Visit note for the design office.

The customer is a small specialist maker of arm prostheses that sells through fitting clinics. They want a bionic forearm with a hand: a left below-elbow prosthesis for small adult women, worked by muscle signals, with five moving digits. They expect to sell 120 a year, each fitted to one wearer and finished in her colours.

**What it has to do**
- Grip and hold a 2 kg object; carry a bag of 230 N on hooked fingers.
- Power, key and opposed-thumb grips. Open to shut, unloaded, within 2 s.
- Keep its grip if the power fails.
- Palm turns through at least 150 degrees and wrist bends through at least 60. Both must stay put under load.
- 16 hours of wear on one charge.

**Size and mass**
- At most 900 g.
- At most 80 mm across the four knuckles, and 165 mm from wrist axis to longest fingertip.
- Wrist axis to socket brim about 260 mm, to match the first wearer's sound arm. Her stump fills the last 125 mm.

**What it must fit**
- The clinics' skin electrodes, 27 × 18 × 5 mm, fed with 5 to 8.4 V.
- Their 5 V medical adapter, with a 5.5 × 2.1 mm plug. The arm must be dead while it charges.

**Use and service**
- Daily wear, mostly indoors. No wires in sight.
- The wearer wants to change parts of the outside at home, without tools.
- A clinic must be able to change the battery with hand tools.

**Money and making**
Parts and assembly should stay under 4,500 dollars. Their own shop and regular suppliers cover casting, laser cutting, injection moulding, grinding, sheet work, laminating, turning, polymer and metal printing, heat treatment, milling, rubber, springs, painting and circuit boards.

**Design reasoning**

**What the loads come to**

The bag sets the strength. Four fingers share 230 N, 57.5 N each. With the handle in the crook of a middle joint 34 mm from its knuckle, that is 1.96 N m at the knuckle. With the wrist bent 40 degrees the handle hangs about 85 mm off the wrist axis, so the wrist must hold 230 × 0.085 = 20 N m.

The 2 kg object needs 20 N of friction. At a coefficient of 0.4 on two sides, that is 25 N of grip.

**Little room ahead of the stump**

The stump leaves about 130 mm behind the wrist axis. Finger motors there would compete with the battery, and their tendons would have to cross a wrist that turns and bends. Motors inside the fingers don't fit either: motor and gear reach 42 mm from the knuckle pin, and the longest first bone is 34 mm.

So the four finger motors lie in the palm. A 10 mm gearmotor in a 12 mm housing allows a knuckle pitch of about 17 mm. The thumb is long enough to carry its own motor.

**Holding a grip with the current off**

A spur or bevel drive would need a brake in every digit. A worm needs none if its friction is high enough. Module 0.5 on a pitch radius of 3 mm gives a lead angle of 4.8 degrees, below the friction angle of greased steel (about 6 degrees at 0.11).

An 80:1 planetary gearbox and a 20-tooth wheel make 1600:1. The motor's rated 1.2 mN m becomes 1.2 × 80 × 0.7 × 20 × 0.4 = 0.54 N m at the knuckle, rounded down to 0.53, and its limit of 3.4 mN m becomes 1.5 N m. Free speed is 17,000 / 1600 = 10.6 rpm, or 64 degrees a second.

The wheel's teeth are hollow and wrap round the worm, so they bear along a line. Only eight gaps are cut, enough for a quarter turn. The worm is hardened stainless and the wheel case-hardened steel. A thrust ball bearing takes the grip force.

Two 1.5 mm spring pins join wheel and finger. They are no fuse: at about 1.5 kN each in double shear they hold 2 × 1,500 × 0.00295 = 9 N m, over four times the load that brings the worm near yield. The torque at which worm or tooth gives way is to be tested.

All five digits use the same housing, motor, worm and wheel. That makes 600 housings a year, milled from 7075 aluminium without a casting tool.

**One motor bends two joints**

A second motor per finger has no room and no budget. Instead, two 1.2 mm spring-steel beams carry the finger, and two links from the housing bend the middle joint as the knuckle turns. The last joint is a fixed bend. The beams' lobes meet the housing at both ends of travel.

At an outstretched middle fingertip, 74 mm from the knuckle and 40 mm from a middle joint that turns about as fast, the peak force is 1.5 / (0.074 + 0.040) = 13 N. The index gives about the same and the two shorter fingers more, so four give over 50 N.

Beams and links are laser-cut, with reamed holes. The end segment's lever is phosphor bronze and serves as its own bearing.

**A thumb that is swung by hand**

A sixth motor for the swing would add cost and mass. The base turns through 88 degrees on a bought 0.8 N m friction hinge, between key grip and opposed grip, with a stop at each end. The wide-open tip lies about 75 mm from that hinge, so it yields to a side push of about 10 N. Opposed, the thumb rests on its stop.

**A wrist that locks**

A powered wrist would have to hold 20 N m, over ten times a finger drive's peak. A friction clamp on two faces, at 12 mm radius and a coefficient of 0.2, would need over 4 kN. The wearer sets the wrist with her other hand, and positive locks hold it.

For bending, two 2.5 mm pins at 9.5 mm radius enter the hub at five positions, 20 degrees apart. Each takes 20 / (2 × 0.0095) = 1.05 kN on about 1.45 mm of full depth, a bearing pressure near 290 MPa. That calls for 7075 aluminium. Between neighbouring holes the hub is only 0.75 mm thick; the strength of these webs is still to be worked out. Pressing the dome 2.5 mm draws the pins out.

For turning, a tapered tooth springs into one of nine notches, 22.5 degrees apart, without play. The 18 mm stem runs in two polymer bushes with their centres 6.5 mm apart. The 20 N m puts 3.1 kN on each, or 3,100 / (18 × 6) = 29 MPa, against their 80.

Four M2.5 screws clamp the notched wheel, the stem and the hub together. Alone they would take 20 / (4 × 0.006) = 830 N each, close to yield in shear. So two hardened 3 mm dowels run through all three. They take 20 / (2 × 0.006) = 1.67 kN each, about 240 MPa in shear, and bear on 7 mm of the hub's depth at a mean of 80 MPa.

**An outside made for one wearer**

Moulds cannot pay at 120 arms that differ in shape. Socket, frame, shells and finger covers are printed in nylon powder (PA12) and painted. Printing allows closed curves and built-in bosses; it asks for walls that are not too thin (1.6 mm on the hand) and open seams (0.3 mm between hand shells).

The frame is split lengthwise, so that the rotator and the socket can be laid in. Four outer panels sit on pegs and magnets. They come off without tools and hide the frame's screws.

Under the palm, a printed chassis closes round three motors as a box and takes the bag's pull to the wrist yoke.

**Power, and leads that bend**

Two lithium cells in series give 7.4 V, which suits the electrodes directly. Each is 78 × 43 × 7 mm; together they fill the space between wrist and stump. They hold 2.2 × 7.4 = 16.3 Wh. Five motors at their limit draw 5 × 0.83 = 4.2 A, under the 5 A fuse. A plug in the charging socket switches the arm off.

One eight-core cable runs through the hollow stem and over the wrist axle to the hand. The thumb's lead crosses its flexion axis, so that bending the thumb draws hardly any length.

**Assembly and service**

The electrodes hang in soft boots in the socket, and the elbow shells are bonded on. The frame halves close round the rotator and the socket. The cells slide into a case that drops in from above.

In the hand, three drive units slide into the chassis from the front and the little finger's is laid in from the back. Shells, board and finger covers follow. The yoke goes over the hub, and the axle locks them together. The thumb comes next, and the palm closes last.

To change the battery, a clinic lifts the top panel, unplugs the cells through a window and undoes four screws.

**Check against the brief**

- 2 kg grip: met by calculation against the palm, over 50 N against 25. Between fingers and thumb the thumb's pad sets the limit, 1.5 / 0.055 = 27 N, a thin margin; friction to be tested.
- 230 N bag: to be tested with a straight wrist. Missed with a bent one: stress at the corners of the frame's openings is estimated at up to 50 MPa, against 48 for the nylon. The full load should not hang from a bent wrist. The frame needs thicker rims and wider radii at these corners, sized by calculation for a swinging bag, at some cost in mass. At this load the worm also comes close to first yield. It needs a wheel with more teeth, which lowers its load at the same lead angle; how many is to be worked out against knuckle height and closing time.
- Grips: thumb positions provided; to be tried with wearers.
- Shut within 2 s: met with 20 teeth, 90 / 60 = 1.5 s unloaded. At rated torque it takes about 1.9 s. Each further tooth adds 1.5 / 20 = 0.075 s unloaded, so the larger wheel may have 26 at most.
- Grip without power: not shown yet. The worm angle needs a friction coefficient over 0.08, and the molybdenum disulphide grease may give less. Holding, and creep under vibration, to be tested with that grease; if the worm slips, it needs a grease with more friction.
- Wrist: ranges met, 180 degrees of turn and 80 of bend, in steps. Holding under load is to be tested for the bend and missed for the turn: the turn lock, estimated at 4.5 N m, would give way if the full bag hung sideways from a bent hand, at 20 N m. It needs two pins like the bend lock's in place of its tooth. Their size for that load, and the slide that draws them, are to be worked out; the pins bring a little play.
- 16 hours: to be tested. The cells allow 1 W on average.
- Mass: estimated at 800 g against 900; to be weighed.
- Hand: met, about 71 mm wide and 147 mm to the longest fingertip.
- Brim: met, 259 mm; the stump's room is 128 mm deep against 125.
- Electrodes and adapter: met, with boots for 27 × 18 × 5 mm, 7.4 V (8.4 V at full charge) and a 5.5 × 2.1 mm socket for 5 V. Dead while charging: provided for in the power board's circuit; to be tested.
- No wires in sight: missed by a short bend of the thumb's lead behind its base, and by the wrist cable where it crosses the hub in an open slot on the palm side. Both need a soft rubber cover that follows the joint; its shape is to be worked out over the whole travel.
- Outside changed without tools: met for four panels; the elbow cap is bonded.
- Battery change: met.
- Cost: not costed; parts and assembly must be priced against the 4,500 dollars before release. Printing, one drive for five digits, and a wrist and thumb swing set by hand serve it.

The finger joints have no seals, so the hand must stay out of water. Gear wear and the life of the moving leads need a run on a first sample.

The model that follows doesn't yet have the stronger frame, the larger wheel, the turn lock's pins or the lead covers. All four must be in before its release; without the first three a bag could fall.

design.py (build123d, millimetres) builds the pieces and their assembly, and ends with product, the parts list, where each made piece names the folder of its shop programs. Its other words: bodies: what moves as one, the first standing still; joins: how the copies of a body hold; joints: a tree, each at 0 in the pose drawn; stops: copies that meet at the end of a range; loops: pins that close a linkage; couples: gears, screws, belts and cables; springs: their two ends; cables: drawn only; order: each copy with the way it comes from, and how far; show: about six seconds of the product at work; stands: false if it is held, hung or bolted down; mounted: what a wall, door or bench holds; carries: the load of its use; yearly: how many are made in a year; spec: the ratings, loads, sizes and flows of such a product; drives: what moves each axis; tools: tool points with their payload. Part 1 of 4:

FILE: design.py
"""Left below-elbow prosthesis: socket, panelled forearm, two-axis locking wrist, and a hand with five worm-driven digits."""
import math
from collections import namedtuple
from functools import cache

from build123d import *


# ---- Forearm. Origin at the wrist centre, X toward the elbow, Y toward the palm side, Z toward the thumb side.
FOREARM_ROWS = [(6, 18.5, -24.5, 23), (50, 20.5, -26, 25.5), (90, 23.5, -27.5, 28), (130, 27, -30.5, 31), (168, 30, -32.5, 34), (185, 32, -33, 37),
                (205, 34.5, -36, 44), (222, 35, -36.5, 56), (235, 33.5, -31.5, 61), (245, 31.5, -19, 62), (251, 30.5, -8.5, 62)]  # x, half width, bottom, top
SOCKET_ROWS = [(128, 5, -5, 5), (129.5, 12.5, -13, 13), (133, 18.5, -20, 20), (139, 22, -24.5, 24.5), (152, 23.8, -27, 27), (172, 26.5, -29.7, 31.5), (190, 29.7, -31.3, 35.5),
               (205, 31.8, -33.3, 42), (222, 32.3, -33.7, 57), (235, 31, -27.5, 66), (245, 29.5, -14, 68), (252, 29.7, -6, 68), (263, 33, -7, 70)]
WALL, PANEL, PANEL_GAP, PANEL_EDGE, SEAM, SOCKET_WALL = 2.5, 2, 0.15, 0.9, 0.4, 2.5
RING_X = 169  # the ring seam between frame and elbow shells
# Side outlines: x, z and the corner's radius. Every panel is symmetric about the lengthwise seam
CUFF_EDGE = [(17, -40), (15, -27, 5), (10.5, -22, 3), (17, -15, 3), (17, 0, 10), (12, 14, 10), (12, 40)]
HATCH = [(0, -40), (0, -14), (77, -14, 4), (87, -27, 8), (88, -40)]
CUFF_PANEL = [(0, 40), (0, -9), (53, -9, 3), (41, 8, 15), (37, 20, 10), (37, 40)]
TOP_PANEL = [(38.5, 45), (38.5, 20, 10), (46, 11, 10), (53, 2, 3), (166, 2, 4), (174, 20, 15), (176, 45)]
SIDE_PANEL = [(101, -45), (99, -26, 10), (94, -14, 3), (177, -15, 4), (181, -30, 10), (180, -45)]
ELBOW_CAP = [(188, -50), (189, -28, 10), (186, -13, 3), (226, -14, 30), (262, -11), (262, -50)]
ELBOW_EDGE = [(195, 70), (198, 42, 10), (216, 27, 30), (235, 2, 30), (245, -14, 10), (252, -30), (252, -50)]
BRIM_EDGE = [(197, 80), (199.5, 42.5, 3), (215, 34, 20), (241, 36, 15), (256, 16, 25), (259, 0, 10), (257, -50)]
# A panel: outline, the side that it comes from, its magnets (x, degrees from the top) and its pegs (x, y), each on both sides of the seam
Panel = namedtuple("Panel", "shape side magnets pegs")
PANELS = {"Hatch": Panel(HATCH, -1, [(22, 152), (74, 143)], [(40, 7)]), "Cuff": Panel(CUFF_PANEL, 1, [(17.5, 50), (32.5, 42)], [(14.8, 7)]),
          "Top": Panel(TOP_PANEL, 1, [(66, 42), (110, 40), (152, 34)], [(124, 14)]), "Side": Panel(SIDE_PANEL, -1, [(104, 137), (160, 147)], [(146, 15)]), "Cap": Panel(ELBOW_CAP, -1, [], [])}
MAGNET_D, MAGNET_T, PEG_D = 6, 1, 3
CELL, CELL_X, CELL_Z, CELL_RIBS, CELL_PAD, CELL_GAP = (78, 7, 43), 48, 0.3, (55, 104), (60, 3, 30), 2.2  # lithium polymer cell 78 x 43 x 7; the foam between the two takes their swelling
CELL_ROOM, CASE_WALL, CASE_ROOM, CASE_SCREWS = 0.25, 0.9, 0.3, [(42.5, 22.3), (131.3, 28.2)]  # x, and z of the seat, of the screws on each side of the seam
CASE_SCREW_Y, CASE_EAR, CASE_LID = 4.2, 4, 1.6
CELL_WINDOW = [(43.5, 30), (43.5, 19), (56, 2.9), (77, 2.9, 2), (77, 13, 2), (57, 13), (51, 20), (51, 30)]  # the cell leads' groove and their sockets' window, under the top panel
# The electrodes lie on the flexors and the extensors, each hung by the two tabs of a rubber boot, and 1.5 proud on a ramped land
ELECTRODE, ELECTRODE_AT, ELECTRODE_TILT, ELECTRODE_GIVE = (27, 18, 5), (150.5, 19.6), 7, 0.8
BOOT_WALL, BOOT_H, BOOT_TAB = 1.2, 3.8, (3, 8, 1.2)
FRAME_SCREWS = [(23.5, 17, 9), (23.5, -17, 9), (135.5, 18, 17.3), (135.5, -18, 17.3)]  # x, z, and y of the face that each clamps to
FRAME_FLANGE, NEST_X, NEST_Y = 1.6, 129, 11  # behind NEST_X the frame's flanks are solid and nest the socket
POWER_BOARD, POWER_AT, POWER_HOLES, POWER_REST = (42, 24, 1.2), (80, -14.6), [(-17.5, 8.5), (17.5, -8.5)], (17.5, 8.5)
SWITCH_AT, JACK_AT, JACK_WALL = (86, 22, -6), (117, 24.5, -6), 3  # on the palm side

# ---- Wrist
WRIST_TURN, WRIST_BACK = 8, 40
HUB_R, HUB_HALF, HUB_EDGE, NECK_HALF, NECK_X = 14, 10, 0.5, 8.5, 16
CHEEK_R, CHEEK_IN, CHEEK_OUT, CHEEK_EDGE = 12.5, 10.2, 17.5, 3
BRIDGE_X, BRIDGE_FRONT, BRIDGE_HALF = -14.6, -19, 9
DOME_R, DOME_H, DOME_ROUND = 9, 9.5, 7.5
DOME_SINK, DOME_TRAVEL, DOME_WELL, YOKE_WELL, DOME_WELL_D, DOME_BORE = 3, 2.5, 4, 1.5, 9, 7
DOME_SPRING, SLIDE_SPRING = (8.4, 0.8), (3, 0.4)  # outside, wire; the dome yields at 12 N and the turn button at 4
AXLE_D, BUSH_OD, BUSH_L, CAP_R, CAP_T, CAP_EDGE, CAP_SEAT, CAP_VENT = 6, 8, 6, 12, 3.5, 0.8, 2.5, 1.9
LOCK_R, LOCK_PITCH, LOCK_PIN, STOP_R, STOP_DEPTH = 9.5, 20, 2.5, 6.3, 4.5  # five locks over the flexion range
YOKE_SCREWS = [(y, z) for y in (-4.5, 4.5) for z in (-5.5, 5.5)]
CABLE_SLOT, CABLE_BORE, HUB_CORE, HUB_STEP, CABLE_OVER = 4, 5.5, 5.2, (5.6, 3.2), 8.6

# ---- Wrist rotator, inside the cuff
STEM_D, STEM_FLANGE, STEM_PCD, SPIGOT_D, END_PLAY = 18, 22, 12, 7.5, 0.1
TURN_BUSH_OD, TURN_BUSH_L, TURN_FLANGE, TURN_FLANGE_T = 20, 6, 26, 1  # flanged plain bush 18 x 20 x 6, ISO 3547
TURN_FLANGE_SEAT, TURN_LEAD_IN = TURN_FLANGE + 0.4, 0.5
ROTATOR_X, INDEX_X, INDEX_T = 17.5, 30, 3
STEM_DOWEL_D, STEM_DOWEL_L = 3, 24  # two dowels take the turn's torque from the hub through the stem to the index wheel
ROTATOR_R, EAR_HALF, EAR_Z, SLEEVE_L = 16, 9, 22, 22
# The tooth wedges in a notch before the slide meets its end, and so locks without play
INDEX_R, NOTCH_W, NOTCH_DEPTH, NOTCH_TAPER, NOTCH_PITCH, TAKE_UP, TURN_STOP_R, TURN_PIN_D = 11.3, 2.4, 1.8, 6, 22.5, 0.4, 9.3, 2
SLIDE_HALF, SLIDE_PLAY, SLIDE_TRAVEL, SLIDE_TOP, SLIDE_END, SLIDE_FOOT, SPRING_SEAT = 13.6, 0.04, 2, 15.4, 24.2, -13.7, -20.7
COVER_X, COVER_T, COVER_SCREWS = INDEX_X + INDEX_T + 0.2, 1.5, [(y, z) for y in (-5.6, 5.6) for z in (-18.3, 18.3)]

# ---- Drive unit, five alike. Origin on the knuckle pin, X toward the motor, Y toward the palm
MODULE, TEETH, PRESSURE_ANGLE, WHEEL_W, WORM_R, WORM_HALF, BACKLASH = 0.5, 20, 25, 4.1, 3, 3.2, 0
WHEEL_R, WHEEL_OD, WHEEL_EDGE, THROAT_R = MODULE * TEETH / 2, 11.5, 0.3, 3  # the wheel's throat wraps round the worm
CROWN = 0.2  # the flanks fit a worm of so much more radius, which keeps the load off the ends of the teeth when the play is taken up
GAP_ANGLES = [(k + 0.5) * 360 / TEETH for k in range(-9, -1)]  # the wheel has teeth only for a digit's quarter turn
CENTRES, LEAD = WHEEL_R + WORM_R, math.pi * MODULE
LEAD_ANGLE = math.degrees(math.atan(LEAD / (math.tau * WORM_R)))
GEARBOX_RATIO, MOTOR_D, MOTOR_L, MOTOR_X, MOTOR_NOSE, SHAFT_D, SHAFT_FLAT = 80, 10, 33, 8.8, 2.75, 3, 1.2
TAIL, MOTOR_LEAD, LEAD_Z = MOTOR_X + MOTOR_L, 1.6, 5.95  # five cores of 0.55 in a sheath; in the thumb it lies so far beside the motor
HOUSING_HALF, SLOT_HALF, SLOT_FLOOR, SLOT_END, SLOT_CORNER, WORM_BORE, LUG_X, LUG_HALF = 6, 4.35, -5.9, 6, 1.6, 7.5, -3.75, 2.8
FOOT_END, FOOT_TOP, FOOT_BOTTOM, FOOT_HALF, FOOT_SCREWS, BLOCK_TOP, BLOCK_CHAMFER = 24, -2.7, 1.5, 3.6, (11.5, 21), -13.2, 3.2
HOUSING_OUTLINE = [(MOTOR_X, BLOCK_TOP), (MOTOR_X, FOOT_TOP), (FOOT_END, FOOT_TOP), (FOOT_END, FOOT_BOTTOM), (5.2, FOOT_BOTTOM, 2.2), (2.5, 4.2, 3), (-3.4, 4.2, 3), (-6.2, 0, 4),
                   (-6.2, -7), (-5.9, -10.4, 1), (-3.4, -10.4), (-1.2, -9, 2.5), (2.2, -9, 2.5), (5.8, BLOCK_TOP)]
LUG_RELIEF = [(-8, -6.1), (0.6, -10.9), (0.6, -14), (-8, -14)]
PIN_D, RUNNING, PRESS, SHAFT_PLAY, FOOT_HEAD, LEAD_IN, BUSH_FLANGE = 3, 0.05, 0.02, 0.08, 3.9, 0.3, 0.5
DRIVE_PIN_D, DRIVE_PIN_R, DRIVE_PIN_ANGLES = 1.5, 2.95, (30, 150)
JOINT_PIN, CRANK_PIN, ANCHOR_D, ANCHOR_HEAD, ANCHOR_L = (3, 2.5), (2.5, 2), 2.5, 3.4, 2.6  # a shoulder pin: the hole that runs on its middle, and the holes that grip its ends
ANCHOR_R, ANCHOR_ANGLE, CRANK_R = 4.6, 47, 4.3
BEAM_T, BEAM_HUB_R, LINK_T, LINK_W, LINK_EYES, LEVER_T, LEVER_TAIL, LEVER_W, JOINT_R = 1.2, 4.8, 1, 2.3, (2.3, 1.95), 4, 16, 4.4, 2.9
BEAM_Z = WHEEL_W / 2  # a beam and a link lie on each side of the wheel
LINK_Z = BEAM_Z + BEAM_T + RUNNING
LINK_ROOM, LOBE_ROOM = LINK_Z + LINK_T + 0.3, 8.5
# The beams' stop lobes as they lie on the housing: on the slot's floor when the finger is open, under the foot when it is shut
OPEN_LOBE = [(0, 0), (-2.4, -3.9), (-3.9, SLOT_FLOOR), (-5.9, SLOT_FLOOR), (-7.2, -1)]
SHUT_LOBE = [(0, FOOT_BOTTOM), (7.6, FOOT_BOTTOM), (7.4, 3.2, 1), (-1.5, 7)]

# ---- Hand. X toward the wrist, Y toward the palm, Z toward the thumb.
HAND_ROLL, HAND_YAW = 8, 5
# A row: x, back y and palm y under the little, ring, middle and index knuckles; the two edges in z; the dip between knuckles
HAND_ROWS = [((-66.5, -72, -77.5, -76), (6, 3.5, 2.5, 4), (12, 10.5, 9.5, 11), -30, 28, 0.2),
             ((-65, -71.5, -76.5, -73.5), (1.5, -0.5, -1.5, 0), (15.5, 13.5, 12.5, 14), -32.5, 31, 0.8),
             ((-62, -69, -73.5, -70), (-2.5, -4.5, -5.5, -3.5), (17.5, 16.5, 15.5, 16), -34, 32.5, 0.9),
             ((-57, -63.5, -67.5, -64), (-6, -8.5, -9.5, -7.5), (19, 19.5, 18.5, 17.5), -34.5, 33, 0.6),
             ((-50, -54, -57, -55), (-7, -9.5, -10.5, -8), (20, 21.5, 21.5, 18.5), -34, 31.5, 0.3),
             ((-41, -43, -44, -43), (-7.5, -11, -11, -8), (20.5, 22, 22, 19), -33.5, 28.5, 0),
             ((-31, -31, -31, -31), (-8, -12, -12, -8.5), (20.5, 22, 22, 19), -32.5, 25.5, 0),
             ((-18, -18, -18, -18), (-8.5, -12, -12.5, -9.5), (19.5, 21.5, 21.5, 19), -32, 23, 0),
             ((-4, -4, -4, -4), (-7, -11, -11, -9), (16, 18, 18, 16), -29, 20, 0)]
HAND_EDGE_R, HAND_WALL, KEY_BEVEL = 9.5, 1.6, 0.15  # the palm's edge is flattened by this share where the thumb shuts on it
KNUCKLE_R, KNUCKLE_HALF, KNUCKLE_GAP, ROOT_R = 13.5, 9.6, 0.5, 11.6
HEEL_EDGE = [(-21.4, 45), (-21.4, -13, 15), (-18.8, -21, 6), (-10, -27, 5), (-8, -45)]  # x, z
PALM_EDGE = [(-9, 45), (-9, -20, 10), (-7, -45)]
BLACK_EDGE = [(-100, 17.5), (-70, 16, 5), (-66, 10, 8), (-62, -3.5, 3), (-54, -6.5, 10), (-46, -9, 4), (-39, -19, 12), (-31, -28, 8), (-27, -45), (-100, -45)]
PARTING_Y, BLACK_LIP_Y, HAND_SEAM = 8, 14.5, 0.3
BUTTON_AT, BUTTON_D, BUTTON_RIM = (-31, -12, 0), 10, 0.9
CREASE = [(-62, 23), (-51.5, 20), (-40.5, 16), (-30, 11.7), (-21, 8.5)]  # x, z: the line from the index knuckle to the wrist
DECK_Y, SEAT_T, BOARD_Y, BOARD_T, BOSS_D, BOSS_ROOM = 11.5, 4, 15.6, 1, 4.4, 0.6
# The chassis closes round three motors, and so takes the hook load to the wrist as a box: its plan in x and z, and the run of its sloping front
BOX_FRONT, BOX_REAR, BOX_RUN = -54, -23.4, 7
BOX_PLAN = [(BOX_FRONT, 19), (-33, 15), (-27, 9), (BOX_REAR, 9), (BOX_REAR, -13.5), (-35, -13.5), (-35, -17), (-49, -20), (-49, -14), (BOX_FRONT, -5)]
TUNNELS, HEADROOM = ("Index", "Middle", "Ring"), 0.2  # these drives slide in from the front, with so much more room under the roof
BACK_BOSSES = {"Gold": [(-56, 13.5, 8.5), (-57, -2, 7.5), (-44.2, 11.4, 8.5)], "Black": [(-50.5, -17, 8.5)]}  # x, z, and y of the boss's end
HAND_BOARD, HAND_BOARD_AT, HAND_BOARD_HOLES = (26, 28), (-43.5, -8.7), [(-9.5, 1.2), (3.2, 9)]
# Plugs on the two boards: u, v, and the way that the lead leaves, in degrees
HAND_PLUGS = {"Middle": (9.7, -9, 0), "Wrist": (9.7, 0, 0), "Little": (9.7, 9, 0), "Index": (2.5, -8.6, 0), "Ring": (2.5, 1, 0),
              "Thumb": (-3.6, -9, 0), "Signals": (-3.5, -0.2, 0), "Button": (-3.8, 9.5, 0)}
POWER_PLUGS = {"Wrist": (-17.6, 1.4, 180), "Signals": (-17.6, -6.8, 180), "Switch": (-8, 7.6, 180), "Jack": (-8, -7.6, 180), "Flexor": (17.8, -1.5, 0), "Extensor": (17.8, 7, 0)}
CELL_PLUGS = {"Outer cell": (-17.3, -7.2, 180), "Inner cell": (-9.8, -7.2, 180)}  # on the power board's outer face
PALM_SCREWS = [(-50, 11.5, 16), (-27, -25.5, 16), (-18, -12, 17)]  # x, z, and y of the post's end
HEEL_SCREW = (-17, PARTING_Y, -30.6)
PALM_PADS = [(-57, 19), (-60, 5.5), (-56.5, -7), (-49.5, -19), (-46, 0.5), (-39, -9), (-38, -20), (-31, 0), (-26, -15)]
PALM_PAD_D, PALM_PAD_T, PAD_SINK = 10, 1.5, 0.6
THUMB_PAD, PAD_RIM = (20, 7, 2.4), 0.8  # length, width, height
# A finger's pad wraps over its tip: ovals of height, shift toward the tip, length and width, on a flat that is tilted toward the tip
TIP_PAD, TIP_PAD_TILT, TIP_PAD_SINK = [(0, 0, 12.4, 8), (0.8, 0.05, 12.3, 7.9), (2, 0.7, 10, 6.8), (2.9, 1.3, 6.2, 4.4), (3.3, 1.6, 2.2, 1.6)], 20, 2.9
NAIL, NAIL_DEPTH = (11, 7), 0.35

# A finger: knuckle, splay, first bone, its angle, the middle joint's angle, the crank's angle, range, radius at root and middle joint,
# the link's bow at each end, and the end segment's spine: x, y, z, half thickness, half width.
# The middle and ring tips lean only so far that they pass each other in a fist
Finger = namedtuple("Finger", "at splay bone flex bend crank travel root ball bow tip")
FINGERS = {
    "Index": Finger((-69, 8, 24.5), 11, 34, 11, 14, 69, (-12, 78), 7.7, 7, (0.5, 0.3), [(-12, -0.2, 0.4, 6.7, 6.8), (-23, 0.3, 0.9, 6, 6.2), (-30, 1, 0.4, 5.1, 5.6), (-36, 1, -0.2, 4.4, 5)]),
    "Middle": Finger((-73.5, 6, 7.5), 8, 34, 9.5, 67, 86, (-41, 49), 8, 7.3, (-0.5, 0.4), [(-12, 0.1, -0.4, 7, 7), (-24, 0.2, -0.8, 6.6, 6.6), (-31.5, 0.8, -1.2, 6.2, 6.3), (-36.5, 4, -2, 5.4, 5.8), (-40, 7.5, -3, 5, 5.5)]),
    "Ring": Finger((-69, 7, -9.5), 1, 30, 20, 63, 95, (-44, 46), 7.8, 7, (0, 0.4), [(-11, 0, 0, 6.6, 6.6), (-21, 0.2, 0, 6.2, 6.2), (-27.5, 0.8, -0.3, 5.8, 5.9), (-33, 3.6, -0.7, 5.1, 5.4), (-38, 7, -1.1, 4.7, 5.2)]),
    "Little": Finger((-62, 9.5, -26), -9, 24, 29, 52, 99, (-40, 50), 7.4, 6.5, (0.5, 0.3), [(-9, 0, 0.2, 6, 6), (-14, 0, 0.4, 5.6, 5.6), (-18, 0.4, 0.6, 5.2, 5.3), (-21.5, 2.6, 1, 4.5, 4.8), (-25, 6, 1.4, 4.1, 4.6)]),
}
FINGER_RISE, SHELL_WAY = 4, 60  # a finger's middle line lies so far behind its knuckle pin; its shell slides on at this angle

# ---- Thumb. X along the motor toward the tip, Y toward the pad.
SWING_AT, SWING_TILT, THUMB_REACH, THUMB_ANGLE = (-22, 18.5, 14), 5, 14, 21
THUMB_SPINE = [(-1, -3.5, 0, 11.5, 10), (10, -4.5, 0, 11, 9.7), (22, -5.5, 0, 10.2, 9), (34, -7.3, 0, 8.3, 8.3), (44, -8.3, 0, 7.3, 7.8), (53, -9.2, 0, 5.9, 6.8), (62, -10, 0, 4.3, 5.6)]
SWING_RANGE, THUMB_RANGE = (0, 88), (-45, 21)
BARREL_R, BARREL_HALF, BASE_NECK, SWING_LUG_R, SWING_LUG_T, SWING_GAP = 5, 6.5, 4.3, 6, 8.5, 0.3
TONGUE_R, TONGUE_LOBE, FORK_END, FORK_ROOM = 4.4, 7.6, 7, 0.08
HINGE_D, HINGE_L, HINGE_SHAFT_D, HINGE_SHAFT_L, KNURL = 7, 19, 4, 8, 0.08  # the torque hinge in its barrel
HINGE_ANCHOR, HINGE_ANCHOR_T = [(-6.6, -3.6, 0.6), (3.6, -3.6, 2), (3.6, 3.6, 2), (-6.6, 3.6, 0.6)], 4  # the steel plate that takes the shaft's torque
RECESS_X, RECESS_Z = -39, 7.5
LEDGE_X, LEDGE_Y, LEDGE_Z, LEDGE_R = -30, (14, 24), (6, 11), 2  # the ledge on which the opposed thumb's base stops
THUMB_COVER_END, THUMB_SCREW_X = 52, 47.8
THUMB_PIN_L = 8  # the thumb's drive pins reach through both tongues of its base
# The thumb's lead crosses the end of the knuckle pin, so that flexing draws no length: the groove in the cheek, in x and y, and the height of its roof
LEAD_GROOVE = [(27, 1 - CENTRES), (16, -3.2, 20), (2.8, -0.4, 6), (0.5, 8), (-14, 8), (-14, 3), (-0.5, -0.6, 8), (5, -3.9, 8), (16, -5.2), (16, -CENTRES), (27, -CENTRES)]
LEAD_ROOF = HOUSING_HALF + MOTOR_LEAD + 0.4
LEAD_MOUTH = [(-9, -2), (-3, 1.8, 6), (4, 1.2), (4, 9), (-9, 9)]  # here the roof is left out, so that it ends in a blunt edge


# ======================================================================== Sculpted bodies
def even(rows, count):
    """Rows at even steps, on curves that pass through the given ones and never overshoot them."""
    steps = [max(abs(v - u) for u, v in zip(a, b)) for a, b in zip(rows, rows[1:])]
    rates = [[(v - u) / h for u, v in zip(a, b)] for a, b, h in zip(rows, rows[1:], steps)]
    slopes = [rates[0], *([2 * p * q / (p + q) if p * q > 0 else 0 for p, q in zip(a, b)] for a, b in zip(rates, rates[1:])), rates[-1]]
    out = []
    for i in range(count):
        s, k = i * sum(steps) / (count - 1), 0
        while k < len(steps) - 1 and s > steps[k]:
            s, k = s - steps[k], k + 1
        t, h = s / steps[k], steps[k]
        out.append([(1 + 2 * t) * (1 - t) ** 2 * a + t * (1 - t) ** 2 * h * p + t * t * (3 - 2 * t) * b + t * t * (t - 1) * h * q
                    for a, b, p, q in zip(rows[k], rows[k + 1], slopes[k], slopes[k + 1])])
    return out


def closed_curve(points):
    return Wire([Edge.make_spline([Vector(p) for p in points], periodic=True, parameters=list(range(len(points) + 1)))])


def oval(centre, u, v, count=12):
    """An oval with the half axes u and v."""
    return closed_curve([centre + u * math.cos(math.tau * k / count) + v * math.sin(math.tau * k / count) for k in range(count)])


def sleeve(rows, grow, count):
    """A smooth solid along X through oval rows, grown square to its skin."""
    rows, wires = even(rows, count), []
    for k, (x, half, low, high) in enumerate(rows):
        a, b = rows[max(k - 1, 0)], rows[min(k + 1, count - 1)]
        half, low, high = (rows[k][i] + way * grow * math.hypot(1, (b[i] - a[i]) / (b[0] - a[0])) for i, way in ((1, 1), (2, -1), (3, 1)))
        wires.append(oval(Vector(x, 0, (low + high) / 2), Vector(0, 0, (high - low) / 2), Vector(0, half, 0)))
    return Solid.make_loft(wires)


@cache
def forearm_skin(grow=0.0):
    return sleeve(FOREARM_ROWS, grow, 22)


@cache
def socket_skin(grow=0.0):
    return sleeve(SOCKET_ROWS, 0, 30) if not grow else sleeve(SOCKET_ROWS[4:], grow, 24)


@cache
def socket_room():
    """The room for the stump."""
    nose = [(x + SOCKET_WALL * share, half - SOCKET_WALL * (1.2 - share), low + SOCKET_WALL * (1.2 - share), high - SOCKET_WALL * (1.2 - share))
            for (x, half, low, high), share in zip(SOCKET_ROWS, (1, 0.9, 0.55, 0.25))]
    rest = [(x - lean, half - SOCKET_WALL, low + SOCKET_WALL, high - SOCKET_WALL) for (x, half, low, high), lean in zip(SOCKET_ROWS[4:], (0, 0, 0, 0, 0, 1, 1.2, 0, -1))]
    return sleeve(nose + rest, 0, 30)


def digit(spine, start=0.0, end=0.0, grow=0.0, count=16):
    """A finger's body along a spine of rows (x, y, z, half thickness, half width); start and end are the depths of its domes."""
    rows, stations = even(spine, count), []
    for k, (x, y, z, thick, wide) in enumerate(rows):
        a, b = rows[max(k - 1, 0)], rows[min(k + 1, count - 1)]
        stations.append((Vector(x, y, z), Vector(b[0] - a[0], b[1] - a[1], 0).normalized(), thick + grow, wide + grow))

    def dome(station, depth):
        centre, way, thick, wide = station
        return [(centre + way * depth * math.sin(math.radians(a)), way, thick * math.cos(math.radians(a)), wide * math.cos(math.radians(a))) for a in (17, 34, 51, 68, 84)]

    stations = (dome(stations[0], -start - grow)[::-1] if start else []) + stations + (dome(stations[-1], end + grow) if end else [])
    turn = math.radians(20)  # the surface's seam lies off the planes that cut it
    return Solid.make_loft([oval(c, Vector(0, 0, wide * math.cos(turn)) + Vector(way.Y, -way.X, 0) * thick * math.sin(turn),
                                 Vector(0, 0, -wide * math.sin(turn)) + Vector(way.Y, -way.X, 0) * thick * math.cos(turn)) for c, way, thick, wide in stations])


@cache
def hand_skin(wall=0.0):
    """The body of the hand without its knuckles; with a wall, the room inside it."""
    rows = [(*x, *back, *palm, z0, z1, dip) for x, back, palm, z0, z1, dip in HAND_ROWS]
    if wall:
        front = HAND_ROWS[2]
        rows = [(*(-58.5 - 2.5 * k for k in range(4)), *(y + 1 for y in front[1]), *front[2], *front[3:]), *rows[3:]]
    wires, rows = [], even(rows, 16)
    for n, row in enumerate(rows):
        x, back, palm, z0, z1, dip = row[:4], [y + wall for y in row[4:8]], [y - wall for y in row[8:12]], row[12] + wall, row[13] - wall, row[14]
        edge = HAND_EDGE_R - wall
        z = [z0 + edge + (z1 - z0 - 2 * edge) * k / 3 for k in range(4)]
        if n == 0:  # the end face is flat
            x = [x[0] + (x[3] - x[0]) * k / 3 for k in range(4)]
        if n == len(rows) - 1:
            x = [v + wall for v in x]
        lean = (x[3] - x[0]) / (z[3] - z[0]) * (n == 0)

        def across(ys, sag):
            return [p for k in range(4) for p in [(x[k], ys[k], z[k])] + ([((x[k] + x[k + 1]) / 2, (ys[k] + ys[k + 1]) / 2 + sag, (z[k] + z[k + 1]) / 2)] if k < 3 else [])]

        def round_edge(k, way, bevel=0.0):
            mid, half = (back[k] + palm[k]) / 2, (palm[k] - back[k]) / 2
            return [(x[k] + lean * way * edge * out, mid + way * half * up, z[k] + way * edge * out) for up, out in ((-0.69, 0.77), (0, 1), (0.69 - bevel, 0.77 - bevel))]

        points = across(back, dip) + round_edge(3, 1, KEY_BEVEL * min(1, max(0, (x[3] + 70) / 8))) + across(palm, 0)[::-1] + round_edge(0, -1)
        wires.append(closed_curve(points[13:] + points[:13]))
    return Solid.make_loft(wires)


@cache
def knuckle_head(grow=0.0):
    """The crowned barrel over which a finger turns."""
    turns = [math.radians(a) for a in (-90, -75, -60, -40, -20, 0, 20, 40, 60, 75, 90)]
    full = [0, 0.35, 0.59, 0.81, 0.95, 1, 0.95, 0.81, 0.59, 0.35, 0]
    points = [Vector((KNUCKLE_R + grow) * r, 0, (KNUCKLE_HALF + grow) * math.copysign(abs(math.sin(t)) ** 0.8, t)) for r, t in zip(full, turns)]
    crown = Edge.make_spline(points, tangents=[Vector(1, 0, 0), Vector(-1, 0, 0)])
    return Solid.revolve(Face(Wire([crown, Edge.make_line(points[-1], points[0])])), 360, Axis.Z)


# ======================================================================== Small tools
def outline(corners):
    """A face in the XY plane from corners (x, y) or (x, y, radius)."""
    points, ends = [Vector(c[0], c[1]) for c in corners], []
    for k, (c, p) in enumerate(zip(corners, points)):
        u, v = (points[k - 1] - p).normalized(), (points[(k + 1) % len(points)] - p).normalized()
        if len(c) < 3:
            ends.append((p, None, p))
            continue
        half = math.radians(u.get_angle(v)) / 2
        ends.append((p + u * c[2] / math.tan(half), p + (u + v).normalized() * c[2] * (1 / math.sin(half) - 1), p + v * c[2] / math.tan(half)))
    edges = []
    for k, (a, mid, b) in enumerate(ends):
        edges += [Edge.make_three_point_arc(a, mid, b)] if mid is not None else []
        edges += [Edge.make_line(b, ends[(k + 1) % len(ends)][0])] if (b - ends[(k + 1) % len(ends)][0]).length > 1e-6 else []
    face = Face(Wire(edges))
    return face if face.normal_at().Z > 0 else -face


def slab_z(corners, z0, z1):
    return Solid.extrude(outline(corners).moved(Pos(0, 0, z0)), (0, 0, z1 - z0))


def slab_y(corners, y0=-60, y1=60):
    """An outline in x and z, drawn out along Y."""
    return Solid.extrude(outline(corners).moved(Pos(0, y0, 0) * Rot(90, 0, 0)), (0, y1 - y0, 0))


def slab_x(corners, x0, x1):
    """An outline in y and z, drawn out along X."""
    return Solid.extrude(outline(corners).moved(Plane.YZ.offset(x0).location), (x1 - x0, 0, 0))


def block(x0, x1, y0, y1, z0, z1):
    return Solid.make_box(x1 - x0, y1 - y0, z1 - z0, Plane(origin=(x0, y0, z0)))


def rod(start, end, d):
    start, end = Vector(start), Vector(end)
    return Solid.make_cylinder(d / 2, (end - start).length, Plane(start, z_dir=end - start))


def spun(profile, axis=Axis.Z):
    """A turned body from (radius, position) corners."""
    face = outline(profile).moved(Rot(90, 0, 0)) if axis == Axis.Z else outline([(c[1], c[0], *c[2:]) for c in profile])
    return Solid.revolve(face, 360, axis)


def mouth(at, way, d, size=LEAD_IN):
    """The lead-in chamfer of a hole that goes in from a point along a way."""
    return Solid.make_cone(d / 2 + size + 0.2, d / 2 - 0.2, size + 0.4, Plane(Vector(at) - Vector(way) * 0.2, z_dir=way))


def polar(radius, degrees):
    return radius * math.cos(math.radians(degrees)), radius * math.sin(math.radians(degrees))


def ahead_of(edge):
    """All that lies on the hand's side of a side outline."""
    return slab_y([(-120, edge[0][1]), *edge, (-120, edge[-1][1])])


# ======================================================================== Frames
FOREARM = Pos(0, 0, 103.7) * Rot(0, 0, 5) * Rot(0, 18, 0) * Rot(-41, 0, 0)
HUB = FOREARM * Rot(WRIST_TURN, 0, 0)
YOKE = HUB * Rot(0, 0, WRIST_BACK)
YOKE_IN_HAND = (Rot(HAND_ROLL, 0, 0) * Rot(0, HAND_YAW, 0)).inverse()
HAND = YOKE * YOKE_IN_HAND.inverse()
SEAT = {name: Pos(*f.at) * Rot(0, f.splay, 0) for name, f in FINGERS.items()}  # in the hand: X toward the motor, Z along the knuckle pin
BONE = {name: HAND * SEAT[name] * Rot(0, 0, -f.flex) for name, f in FINGERS.items()}
TIP = {name: BONE[name] * Pos(-f.bone, 0, 0) * Rot(0, 0, -f.bend) for name, f in FINGERS.items()}
SWING = Pos(*SWING_AT) * Rot(-SWING_TILT, 0, 0)  # in the hand: X along the hinge, Z toward the thumb's pin
BASE = HAND * SWING * Plane(origin=(0, 0, THUMB_REACH), x_dir=(-1, 0, 0), z_dir=(0, -1, 0)).location  # origin on the thumb's pin, Y toward the hinge
THUMB = BASE * Rot(0, 0, -THUMB_ANGLE)
ALONG_X, ALONG_Y = Plane.YZ.location, Rot(-90, 0, 0)  # turn a piece's Z onto X or Y
ANCHOR = polar(ANCHOR_R, 180 + ANCHOR_ANGLE)
DRIVE_PINS = [polar(DRIVE_PIN_R, degrees) for degrees in DRIVE_PIN_ANGLES]
# Each wheel is pinned to its beams, or to the thumb's base, so that the worm meets its middle tooth at half travel
WHEEL_TURN = {**{name: f.flex + sum(f.travel) / 2 for name, f in FINGERS.items()}, "Thumb": sum(THUMB_RANGE) / 2 - THUMB_ANGLE}
DRIVE_HOLES = {name: [polar(DRIVE_PIN_R, degrees + turn) for degrees in DRIVE_PIN_ANGLES] for name, turn in WHEEL_TURN.items()}


def on_forearm(x, degrees, grow):
    """A plane that touches the forearm's skin, so many degrees from its top toward the palm side."""
    def point(x, degrees):
        rows = even(FOREARM_ROWS, 250)
        a, b = next((a, b) for a, b in zip(rows, rows[1:]) if b[0] >= x)
        _, half, low, high = (u + (v - u) * (x - a[0]) / (b[0] - a[0]) for u, v in zip(a, b))
        return Vector(x, polar(half, degrees)[1], (low + high) / 2 + polar((high - low) / 2, degrees)[0])

    along, around = point(x + 1, degrees) - point(x - 1, degrees), point(x, degrees + 1) - point(x, degrees - 1)
    return Plane(point(x, degrees), x_dir=along, z_dir=along.cross(around)).offset(grow)


@cache
def on_palm(x, z):
    """A plane that touches the palm."""
    point, normal = max(hand_skin().find_intersection_points(Axis((x, 0, z), (0, 1, 0))), key=lambda hit: hit[0].Y)
    return Plane(point, z_dir=normal * math.copysign(1, normal.Y))


def magnet_planes(name):
    return [on_forearm(x, way * degrees, PANEL_GAP / 2) for x, degrees in PANELS[name].magnets for way in (1, -1)]


def link_ends(f):
    """The link's two pins, seen from the drive unit."""
    joint, crank = Vector(polar(f.bone, 180 - f.flex)), Vector(polar(CRANK_R, 180 - f.flex - f.crank))
    return Vector(ANCHOR), joint + crank


def link_place(name):
    start, end = link_ends(FINGERS[name])
    return HAND * SEAT[name] * Plane(start, x_dir=end - start, z_dir=(0, 0, 1)).location


def worm_place(unit, degrees):
    """The worm and the motor's shaft, turned to mesh with a wheel that stands at so many degrees."""
    return unit * Pos(0, -CENTRES, 0) * ALONG_X * Rot(0, 0, TEETH * degrees)


def pad_plane(spine, back, sink, side=1):
    """The flat under a pad, so far back from the last row of a spine."""
    (x0, y0, z0, t0, _), (x1, y1, z1, t1, _) = spine[-2:]
    way = Vector(x1 - x0, y1 - y0, 0).normalized()
    out = Vector(way.Y, -way.X, 0) * side
    a, b = Vector(x0, y0, z0) + out * t0, Vector(x1, y1, z1) + out * t1
    along = (b - a).normalized()
    return Plane(b - along * back, x_dir=along, z_dir=out - along * out.dot(along)).offset(-sink)


def tip_end(f):
    """A plane in the middle of a fingertip's dome: X toward the tip, Z toward the pad."""
    way = (Vector(f.tip[-1][:3]) - Vector(f.tip[-2][:3])).normalized()
    return Plane(f.tip[-1][:3], x_dir=way, z_dir=Vector(way.Y, -way.X, 0))


def tip_pad_plane(f):
    return Plane(tip_end(f).location * Rot(0, TIP_PAD_TILT, 0) * Pos(-1.7, 0, f.tip[-1][3] - TIP_PAD_SINK))


THUMB_PAD_PLANE = pad_plane(THUMB_SPINE, 7.5, 1.6, -1)
ELECTRODES = [Rot(turn, 0, 0) * Pos(ELECTRODE_AT[0], 0, ELECTRODE_AT[1]) * Rot(0, -ELECTRODE_TILT, 0) for turn in (-90, 90)]  # flexor, extensor; Z points away from the skin
POWER = Pos(*POWER_AT, 0) * ALONG_Y
CONTROL = Pos(HAND_BOARD_AT[0], BOARD_Y, HAND_BOARD_AT[1]) * ALONG_Y
SWING_FRONT, SWING_REAR, SWING_END = -BARREL_HALF - SWING_GAP, BARREL_HALF + SWING_GAP, HINGE_L - BARREL_HALF + 0.2  # the lugs' faces, along the hinge
HINGE_ANCHOR_X = -BARREL_HALF - HINGE_SHAFT_L


def phalanx_skin(f, grow=0.0):
    rise = lambda x: -FINGER_RISE * (1 + x / f.bone)
    return digit([(-4, rise(-4), 0, f.root + 0.3, f.root), (-f.bone / 2, rise(-f.bone / 2), 0, f.root, f.root - 0.2),
                  (3 - f.bone, 0, 0, f.ball, f.ball), (-f.bone, 0, 0, f.ball, f.ball)], end=f.ball, grow=grow, count=10)


def tip_skin(f, grow=0.0):
    return digit([(0, 0, 0, f.ball + 0.1, f.ball + 0.1), *f.tip], end=f.tip[-1][4], grow=grow)


# ======================================================================== Forearm
def both_sides(solids):
    return [s for solid in solids for s in (solid, solid.mirror(Plane.XZ))]


def pegs(name, d):
    """The pegs that locate a panel, or their holes."""
    p, out = PANELS[name], []
    for x, y in p.pegs:
        z = next(q.origin.Z for q in (on_forearm(x, a if p.side > 0 else 180 - a, 0) for a in range(0, 90, 2)) if q.origin.Y >= y)
        out.append(rod((x, y, z - p.side * (2.2 + d - PEG_D) * 1.3), (x, y, z + p.side * (1.3 + 6 * (d - PEG_D))), d))
    return both_sides(out)


def ear_outline(grow=0.0):
    """The rotator housing seen along the arm: a ring with an ear above and below."""
    r, half, top = ROTATOR_R + grow, EAR_HALF + grow, EAR_Z + grow
    quarter = [(r, 7.2 + grow / 2, 11), (half, 13.6 + grow / 2, 3.2), (half, 19 + grow / 2), (half - 4.5, top, 3)]
    side = quarter + [(-y, z, *rest) for y, z, *rest in quarter[::-1]]
    return side + [(-y, -z, *rest) for y, z, *rest in side]


def case_outline(grow):
    """The cell case seen along the arm, grown from the room inside it; it reaches up through the frame's skin."""
    half, low = CELL[1] + CELL_GAP / 2 + CELL_ROOM / 2 + grow, CELL_Z - CELL[2] / 2 - CELL_ROOM - grow
    return [(half, 40), (-half, 40), (-half, low, 1.5 + grow), (half, low, 1.5 + grow)]


def case_ears(grow):
    half = CASE_SCREW_Y + CASE_EAR + grow
    (x0, z0), (x1, z1) = CASE_SCREWS
    return [slab_z([(x - way * CASE_EAR - way * grow, half, 3), (x - way * CASE_EAR - way * grow, -half, 3), (x + way * 6, -half), (x + way * 6, half)], z, 40)
            for x, z, way in ((x0, z0, 1), (x1, z1, -1))]


CASE_FRONT, CASE_END = CELL_X - CELL_ROOM, CELL_X + CELL[0] + CELL_ROOM + CASE_WALL
CASE_SEATS = [(x, side * CASE_SCREW_Y, z) for side in (-1, 1) for x, z in CASE_SCREWS]

def make_cell_case():
    # a hard sleeve round both cells, open at their leads; its lid is screwed to both frame halves and closes their skin
    with BuildPart() as part:
        add([slab_x(case_outline(CASE_WALL), CASE_FRONT, CASE_END), *case_ears(0)])
        add(forearm_skin(-0.1), mode=Mode.INTERSECT)
        top = CELL_Z + CELL[2] / 2 + CELL_ROOM
        add(slab_x([(y, top, 1.5) if z > top else (y, z, *r) for y, z, *r in case_outline(0)], CASE_FRONT - 1, CASE_END - CASE_WALL), mode=Mode.SUBTRACT)
        add(slab_x([(6, top + 1.2, 1), (-6, top + 1.2, 1), (-6, 40), (6, 40)], CELL_RIBS[0] + 7, CASE_END - 3), mode=Mode.SUBTRACT)  # a trough to lift it by
        add([Pos(x, y, z + CASE_LID) * Rot(90, 0, 0) * countersink(0, 0, 0) for x, y, z in CASE_SEATS], mode=Mode.SUBTRACT)
    return part.part


def frame_half(side):
    """Half of the frame between wrist and ring seam; side 1 is the palm side."""
    y = lambda a, b: sorted((side * a, side * b))
    electrode, (length, width, height) = ELECTRODES[side < 0], ELECTRODE
    bosses = [rod((x, side * face, z), (x, side * 40, z), 8) for x, z, face in FRAME_SCREWS]
    with BuildPart() as nest:
        add(sleeve(SOCKET_ROWS, PANEL_GAP, 30))
        add(bosses[2:], mode=Mode.SUBTRACT)
    with BuildPart() as room:
        add(forearm_skin(-WALL))
        # ribs round the rotator, the cell case and the socket
        add(block(16, INDEX_X, -40, 40, -40, 40), mode=Mode.SUBTRACT)
        add([block(x - 1, x + 1, -40, 40, -40, 40) for x in CELL_RIBS], mode=Mode.SUBTRACT)
        add([block(CASE_FRONT - 2, CASE_FRONT, -9, 9, -40, -14), *(block(x - CASE_EAR - 1.5, x + CASE_EAR + 1.5, -12, 12, z - 4.8, 40) for x, z in CASE_SCREWS)], mode=Mode.SUBTRACT)
        add([block(RING_X - 6, RING_X, -40, 40, -40, 40), block(NEST_X, RING_X, *y(NEST_Y, 40), -40, 40)], mode=Mode.SUBTRACT)
        add(bosses, mode=Mode.SUBTRACT)
        if side < 0:
            add([POWER * rod((u, v, 0), (u, v, -12), 5.5) for u, v in (*POWER_HOLES, POWER_REST)], mode=Mode.SUBTRACT)
            add(block(42, 54, -40, -9, 5, 40), mode=Mode.SUBTRACT)  # behind the leads' groove
        else:
            add([rod((x, face - depth, z), (x, 40, z), 16) for (x, face, z), depth in ((SWITCH_AT, 3.5), (JACK_AT, JACK_WALL))], mode=Mode.SUBTRACT)
    with BuildPart() as part:
        add(forearm_skin() & block(0, RING_X - SEAM / 2, *y(SEAM / 2, 50), -50, 50))
        add([ahead_of(CUFF_EDGE), *room.solids()], mode=Mode.SUBTRACT)
        add([nest.part, *(rod((x, 0, z), (x, side * face, z), 7.6) for x, z, face in FRAME_SCREWS[2:])], mode=Mode.SUBTRACT)
        add([slab_x(ear_outline(0.1), ROTATOR_X - 0.1, COVER_X + COVER_T + 0.3), rod((0, 0, 0), (ROTATOR_X, 0, 0), 30)], mode=Mode.SUBTRACT)
        add([slab_x(case_outline(CASE_WALL + CASE_ROOM), CASE_FRONT - CASE_ROOM, CASE_END + CASE_ROOM), *case_ears(CASE_ROOM)], mode=Mode.SUBTRACT)  # the case comes out at the top
        add([rod((x, y, z), (x, y, z - 6), 3) for x, y, z in CASE_SEATS], mode=Mode.SUBTRACT)
        add([block(CELL_RIBS[0] - 2, CELL_RIBS[0] + 3, *y(0, 15), -9, 3.5), block(CELL_RIBS[1] - 2, CELL_RIBS[1] + 2, *y(0, 15), -15, 15)], mode=Mode.SUBTRACT)  # cable ways
        # the electrode's pocket, whose floor stops it, and its lead's way
        add([electrode * slab_z(pad_outline(length + 10.4, width + 5.8, 6.4), -8, BOOT_H + 0.3), electrode * slab_z(pad_outline(length + 1.8, width + 0.8, 4.4), 0, height + ELECTRODE_GIVE),
             electrode * block(-24, 0, -1.3, 1.3, -8, height + ELECTRODE_GIVE)], mode=Mode.SUBTRACT)
        add(block(INDEX_X - 1.3, INDEX_X + INDEX_T + 1.3, -4.8, 4.8, 15, 40), mode=Mode.SUBTRACT)  # the turn button
        for x, z, face in FRAME_SCREWS:
            add([rod((x, 0, z), (x, side * 40, z), 2.9), rod((x, side * (face + FRAME_FLANGE), z), (x, side * 40, z), 5.2)], mode=Mode.SUBTRACT)
        for name in PANELS:
            add([*pegs(name, PEG_D + 0.4), *(p.location * rod((0, 0, -MAGNET_T), (0, 0, 1), MAGNET_D + 0.1) for p in magnet_planes(name))], mode=Mode.SUBTRACT)
        if side < 0:
            add([POWER * rod((u, v, 1), (u, v, -3.6), 3) for u, v in POWER_HOLES], mode=Mode.SUBTRACT)
            add([slab_y(CELL_WINDOW, -40, -9).cut(forearm_skin(-WALL - 0.1)), block(44, CASE_FRONT, -12.5, -8, 12, 30), block(42, CASE_FRONT, -12.5, -8, 4, 15)], mode=Mode.SUBTRACT)
        else:
            for (x, face, z), hole, seat in ((SWITCH_AT, 10.1, 12.4), (JACK_AT, 8.2, 10.6)):
                add([rod((x, 10, z), (x, 40, z), hole), rod((x, face, z), (x, 40, z), seat)], mode=Mode.SUBTRACT)
            add(rod(Vector(JACK_AT) - Vector(0, 10, 0), Vector(JACK_AT) - Vector(0, JACK_WALL, 0), 15.6), mode=Mode.SUBTRACT)
    return part.part


def make_outer_frame():
    return frame_half(-1)


def make_inner_frame():
    return frame_half(1)


def elbow_shell(side):
    with BuildPart() as part:
        add(forearm_skin() & block(RING_X + SEAM / 2, 270, *sorted((side * SEAM / 2, side * 50)), -50, 70))
        add(ahead_of(ELBOW_EDGE), mode=Mode.INTERSECT)
        add(socket_skin(PANEL_GAP), mode=Mode.SUBTRACT)
    return part.part


def make_outer_elbow_shell():
    return elbow_shell(-1)


def make_inner_elbow_shell():
    return elbow_shell(1)


def panel(name):
    p, thick = PANELS[name], PANEL * (0.75 if name == "Cap" else 1)
    with BuildPart() as region:
        add(slab_y(p.shape))
        add(ahead_of(ELBOW_EDGE), mode=Mode.INTERSECT)
        add(ahead_of(CUFF_EDGE), mode=Mode.SUBTRACT)
    with BuildPart() as part:
        add(forearm_skin(thick + PANEL_GAP) & region.part)
        outside = max(part.faces().filter_by(GeomType.BSPLINE), key=lambda face: face.area)
        fillet(outside.edges(), PANEL_EDGE * thick / PANEL)
        add(forearm_skin(PANEL_GAP), mode=Mode.SUBTRACT)
        if p.pegs:
            add(pegs(name, PEG_D))
        if p.magnets:
            add([q.location * rod((0, 0, -1), (0, 0, MAGNET_T), MAGNET_D + 0.3) for q in magnet_planes(name)], mode=Mode.SUBTRACT)
        if name == "Cuff":  # below its widest line it is relieved, so that it lifts off
            (x0, half0, *_), (x1, half1, *_) = FOREARM_ROWS[:2]
            flank = [(x, half0 + (half1 - half0) * (x - x0) / (x1 - x0) + PANEL_GAP + 0.1) for x in (0, 60)]
            add(slab_z(flank + [(x, -y) for x, y in flank[::-1]], -12, 0), mode=Mode.SUBTRACT)
            add(block(INDEX_X - 1.3, INDEX_X + INDEX_T + 1.3, -4.8, 4.8, 15, 40), mode=Mode.SUBTRACT)
    return part.part


def make_hatch():
    return panel("Hatch")


def make_cuff_panel():
    return panel("Cuff")


def make_top_panel():
    return panel("Top")


def make_side_panel():
    return panel("Side")


def make_elbow_cap():
    return panel("Cap")


def pad_outline(length, width, radius):
    return [(u * length / 2, v * width / 2, radius) for u, v in ((-1, -1), (1, -1), (1, 1), (-1, 1))]


def ramp(length, width, rise):
    """A frustum from an electrode's land out to the socket's wall."""
    return Solid.make_loft([outline(pad_outline(length + 2 * run, width + 2 * run, 6 + run)).moved(Pos(0, 0, z)).outer_wire() for run, z in ((0, 0), (7, rise))])


def make_socket():
    length, width = (size + 2 * BOOT_WALL for size in ELECTRODE[:2])
    tab_l, tab_w, tab_t = BOOT_TAB
    with BuildPart() as room:
        add(socket_room())
        add([place * ramp(length + 1.6, width + 1.6, 2.5) for place in ELECTRODES], mode=Mode.SUBTRACT)
    with BuildPart() as part:
        add(socket_skin())
        add(ahead_of(BRIM_EDGE), mode=Mode.INTERSECT)
        add([rod((x, -face, z), (x, face, z), 7) for x, z, face in FRAME_SCREWS[2:]])
        add([place * slab_z(pad_outline(length + 2 * tab_l, width + 2.8, 6), -6, BOOT_H) for place in ELECTRODES])
        add(room.part, mode=Mode.SUBTRACT)
        add([place * slab_z(pad_outline(length + 0.2, width + 0.2, 4.1 + BOOT_WALL), -8, 15) for place in ELECTRODES], mode=Mode.SUBTRACT)
        add([place * block(-length / 2 - tab_l - 0.5, length / 2 + tab_l + 0.5, -tab_w / 2 - 0.2, tab_w / 2 + 0.2, BOOT_H - tab_t, 9) for place in ELECTRODES], mode=Mode.SUBTRACT)
        add(both_sides([rod((x, face - 4.6, z), (x, 40, z), 3.5) for x, z, face in FRAME_SCREWS[2:]]), mode=Mode.SUBTRACT)
        add(both_sides([rod((x, face, z), (x, 40, z), 8.4) for x, z, face in FRAME_SCREWS[2:]]), mode=Mode.SUBTRACT)
    return part.part


def make_electrode_boot():
    # origin on its back
    (length, width, _), (tab_l, tab_w, tab_t) = ELECTRODE, BOOT_TAB
    with BuildPart() as part:
        extrude(outline(pad_outline(length + 2 * BOOT_WALL, width + 2 * BOOT_WALL, 4 + BOOT_WALL)), BOOT_H)
        fillet(part.edges().group_by(Axis.Z)[-1], 0.6)
        extrude(outline(pad_outline(length + 2 * (BOOT_WALL + tab_l), tab_w, 1.5)), tab_t)
        extrude(outline(pad_outline(length, width, 4)), BOOT_H, mode=Mode.SUBTRACT)
    return part.part


def board(length, width, thickness, holes):
    with BuildPart() as part:
        with BuildSketch():
            RectangleRounded(length, width, 1.5)
            with Locations(*holes):
                Circle(1.2, mode=Mode.SUBTRACT)
        extrude(amount=thickness)
    return part.part


def make_power_board():
    return board(*POWER_BOARD, POWER_HOLES)


def make_hand_board():
    return board(*HAND_BOARD, BOARD_T, HAND_BOARD_HOLES)


# ======================================================================== Wrist rotator; its pieces have Z along the arm
STEM_SCREWS = [polar(STEM_PCD / 2, 45 + 90 * k) for k in range(4)]
STEM_DOWELS = [polar(STEM_PCD / 2, degrees) for degrees in (90, 270)]  # clear of the cable's slot in the hub


def make_rotator_housing():
    """Origin on the front face."""
    height, floor = COVER_X - ROTATOR_X, INDEX_X - ROTATOR_X
    with BuildPart() as part:
        extrude(outline(ear_outline()), height)
        add(slab_z(slide_way(), floor, height), mode=Mode.SUBTRACT)
        Hole(TURN_BUSH_OD / 2)
        for face, way in ((0, 1), (floor, -1)):  # the bushes' flanges lie flush
            seat = (0, 0, face + way * TURN_FLANGE_T)
            add([rod((0, 0, face), seat, TURN_FLANGE_SEAT), mouth(seat, (0, 0, way), TURN_BUSH_OD, TURN_LEAD_IN)], mode=Mode.SUBTRACT)
        with Locations(*[(*at, height) for at in COVER_SCREWS]):
            Hole(1, 5)
        add([rod((way * (face - 5.5), z, x - ROTATOR_X), (way * face, z, x - ROTATOR_X), 2.5) for x, z, face in FRAME_SCREWS[:2] for way in (1, -1)], mode=Mode.SUBTRACT)
    return part.part


WAY_HALF, WAY_LOW, WAY_TOP = SLIDE_HALF + SLIDE_PLAY / 2, SLIDE_FOOT - SLIDE_TRAVEL, SLIDE_TOP + TAKE_UP


def slide_way():
    """The pocket of the lock slide, with the spring's seat below and the stem's way above."""
    side = [(2.8, SPRING_SEAT, 1.1), (2.8, SPRING_SEAT + 2.2, 1.1), (1.7, SPRING_SEAT + 2.2), (1.7, WAY_LOW), (WAY_HALF, WAY_LOW), (WAY_HALF, WAY_TOP), (3.15, WAY_TOP), (3.15, 30)]
    return side + [(-y, z, *r) for y, z, *r in side[::-1]]


STEM_L, STEM_COLLAR, STEM_R = INDEX_X - NECK_X, ROTATOR_X - NECK_X - END_PLAY, STEM_D / 2 - 0.02
STEM_SPIGOT = [(SPIGOT_D / 2 - 0.32, -1.2), (SPIGOT_D / 2 - 0.02, -0.9), (SPIGOT_D / 2 - 0.02, 0), (STEM_FLANGE / 2, 0)]
STEM_SEAT = [(STEM_FLANGE / 2, STEM_COLLAR), (STEM_R, STEM_COLLAR), (STEM_R, STEM_L - 0.4), (STEM_R - 0.4, STEM_L)]


def make_stem():
    """Origin on the hub's neck."""
    with BuildPart() as part:
        with BuildSketch(Plane.XZ):
            add(outline([(0, -1.2), *STEM_SPIGOT, *STEM_SEAT, (0, STEM_L)]))
        revolve()
        Hole(CABLE_BORE / 2)
        with Locations(*STEM_DOWELS):
            Hole(STEM_DOWEL_D / 2)
        with Locations(*STEM_SCREWS):
            Hole(1.35)
    return part.part


def notch(depth, beyond):
    """The lowest notch of the index wheel, from so far inside its rim to so far outside."""
    side = [(NOTCH_W / 2 + out * math.tan(math.radians(NOTCH_TAPER)), -INDEX_R - out) for out in (-depth, beyond)]
    return outline(side + [(-y, z) for y, z in side[::-1]])


def make_index_wheel():
    """Origin on the end of the stem."""
    with BuildPart() as part:
        with BuildSketch():
            Circle(INDEX_R)
            add([notch(NOTCH_DEPTH, 1).rotate(Axis.Z, k * NOTCH_PITCH) for k in range(-4, 5)], mode=Mode.SUBTRACT)
        extrude(amount=INDEX_T)
        Hole(CABLE_BORE / 2 + 0.25)
        with PolarLocations(STEM_PCD / 2, 2, 90 + WRIST_TURN):
            Hole(STEM_DOWEL_D / 2)
        with PolarLocations(STEM_PCD / 2, 4, 45 + WRIST_TURN):
            Hole(1.35)
        with Locations((0, TURN_STOP_R)):
            Hole(TURN_PIN_D / 2)
    return part.part


def slide_outline(stock=0.0):
    """A frame round the index wheel; pushing its stem takes the tooth out of the notch. Its flanks are cut with stock, and ground."""
    side = [(5, SLIDE_FOOT, 2), (SLIDE_HALF + stock, -7.5, 2), (SLIDE_HALF + stock, 8.5, 2), (7, SLIDE_TOP, 2), (3, SLIDE_TOP), (3, SLIDE_END), (1.1, SLIDE_END), (1.1, SLIDE_END - 3.2)]
    with BuildSketch(mode=Mode.PRIVATE) as plan:
        add(outline(side + [(-y, z, *r) for y, z, *r in side[::-1]]))
        with Locations((0, (SLIDE_TRAVEL - TAKE_UP / 2) / 2)):
            SlotCenterToCenter(SLIDE_TRAVEL + TAKE_UP / 2, 2 * INDEX_R + 0.6, rotation=90, mode=Mode.SUBTRACT)
        add(notch(NOTCH_DEPTH - TAKE_UP, 1))
    return plan.face()


def make_lock_slide():
    with BuildPart() as part:
        extrude(slide_outline(), INDEX_T)
    return part.part


def make_lock_cover():
    """Keeps the slide in; the ends of its wide half stop the turn."""
    past = math.degrees(math.asin(TURN_PIN_D / 2 / TURN_STOP_R))
    with BuildPart() as part:
        with BuildSketch() as sketch:
            add(outline(ear_outline()))
            Circle(TURN_STOP_R - 0.7, mode=Mode.SUBTRACT)
            with BuildSketch(mode=Mode.SUBTRACT):
                Circle(TURN_STOP_R + 1.4)
                add(outline([(0, 0), polar(30, -past), (30, 30), (-30, 30), polar(30, 180 + past)]), mode=Mode.INTERSECT)
            with Locations(*COVER_SCREWS):
                Circle(1.15, mode=Mode.SUBTRACT)
        extrude(sketch.sketch, COVER_T)
    return part.part


def make_turn_button():
    # origin on the end of the slide's stem
    with BuildPart() as part:
        extrude(outline(pad_outline(5, 9, 1)), 4.2)
        fillet(part.edges().group_by(Axis.Z)[-1], 0.8)
        Box(INDEX_T - 0.2, 2.1, 3, align=(Align.CENTER, Align.CENTER, Align.MAX))
    return part.part


def coil(outer, wire, length):
    with BuildPart() as part:
        with BuildSketch():
            Circle(outer / 2)
            Circle(outer / 2 - wire, mode=Mode.SUBTRACT)
        extrude(amount=length)
    return part.part


def make_slide_spring():
    return coil(*SLIDE_SPRING, SLIDE_FOOT - SPRING_SEAT)


# ======================================================================== Wrist flexion; origin at the wrist centre, Z along the axle
HUB_LOCKS = [polar(LOCK_R, pin + LOCK_PITCH * k) for pin in (90, 270) for k in range(-2, 3)]
YOKE_LOCKS = [polar(LOCK_R, pin) for pin in (90, 270)]
CAP_PINS = [*YOKE_LOCKS, (-STOP_R, 0)]
YOKE_LEAN = math.degrees(math.atan2(BRIDGE_HALF, BRIDGE_FRONT) - math.acos(CHEEK_R / math.hypot(BRIDGE_FRONT, BRIDGE_HALF)))  # where its flanks leave the cheek


def hub_outline():
    with BuildSketch(mode=Mode.PRIVATE) as plan:
        Circle(HUB_R)
        Rectangle(NECK_X, 2 * NECK_HALF, align=(Align.MIN, Align.CENTER))
        fillet(plan.vertices().filter_by(lambda v: 1 < v.X < NECK_X - 1), 5.5)
    return plan.face()


def stop_groove():
    with BuildSketch(mode=Mode.PRIVATE) as plan:
        SlotArc(Edge.make_circle(STOP_R, start_angle=180 - WRIST_BACK, end_angle=180 + WRIST_BACK), LOCK_PIN + 0.1)
    return plan.face()
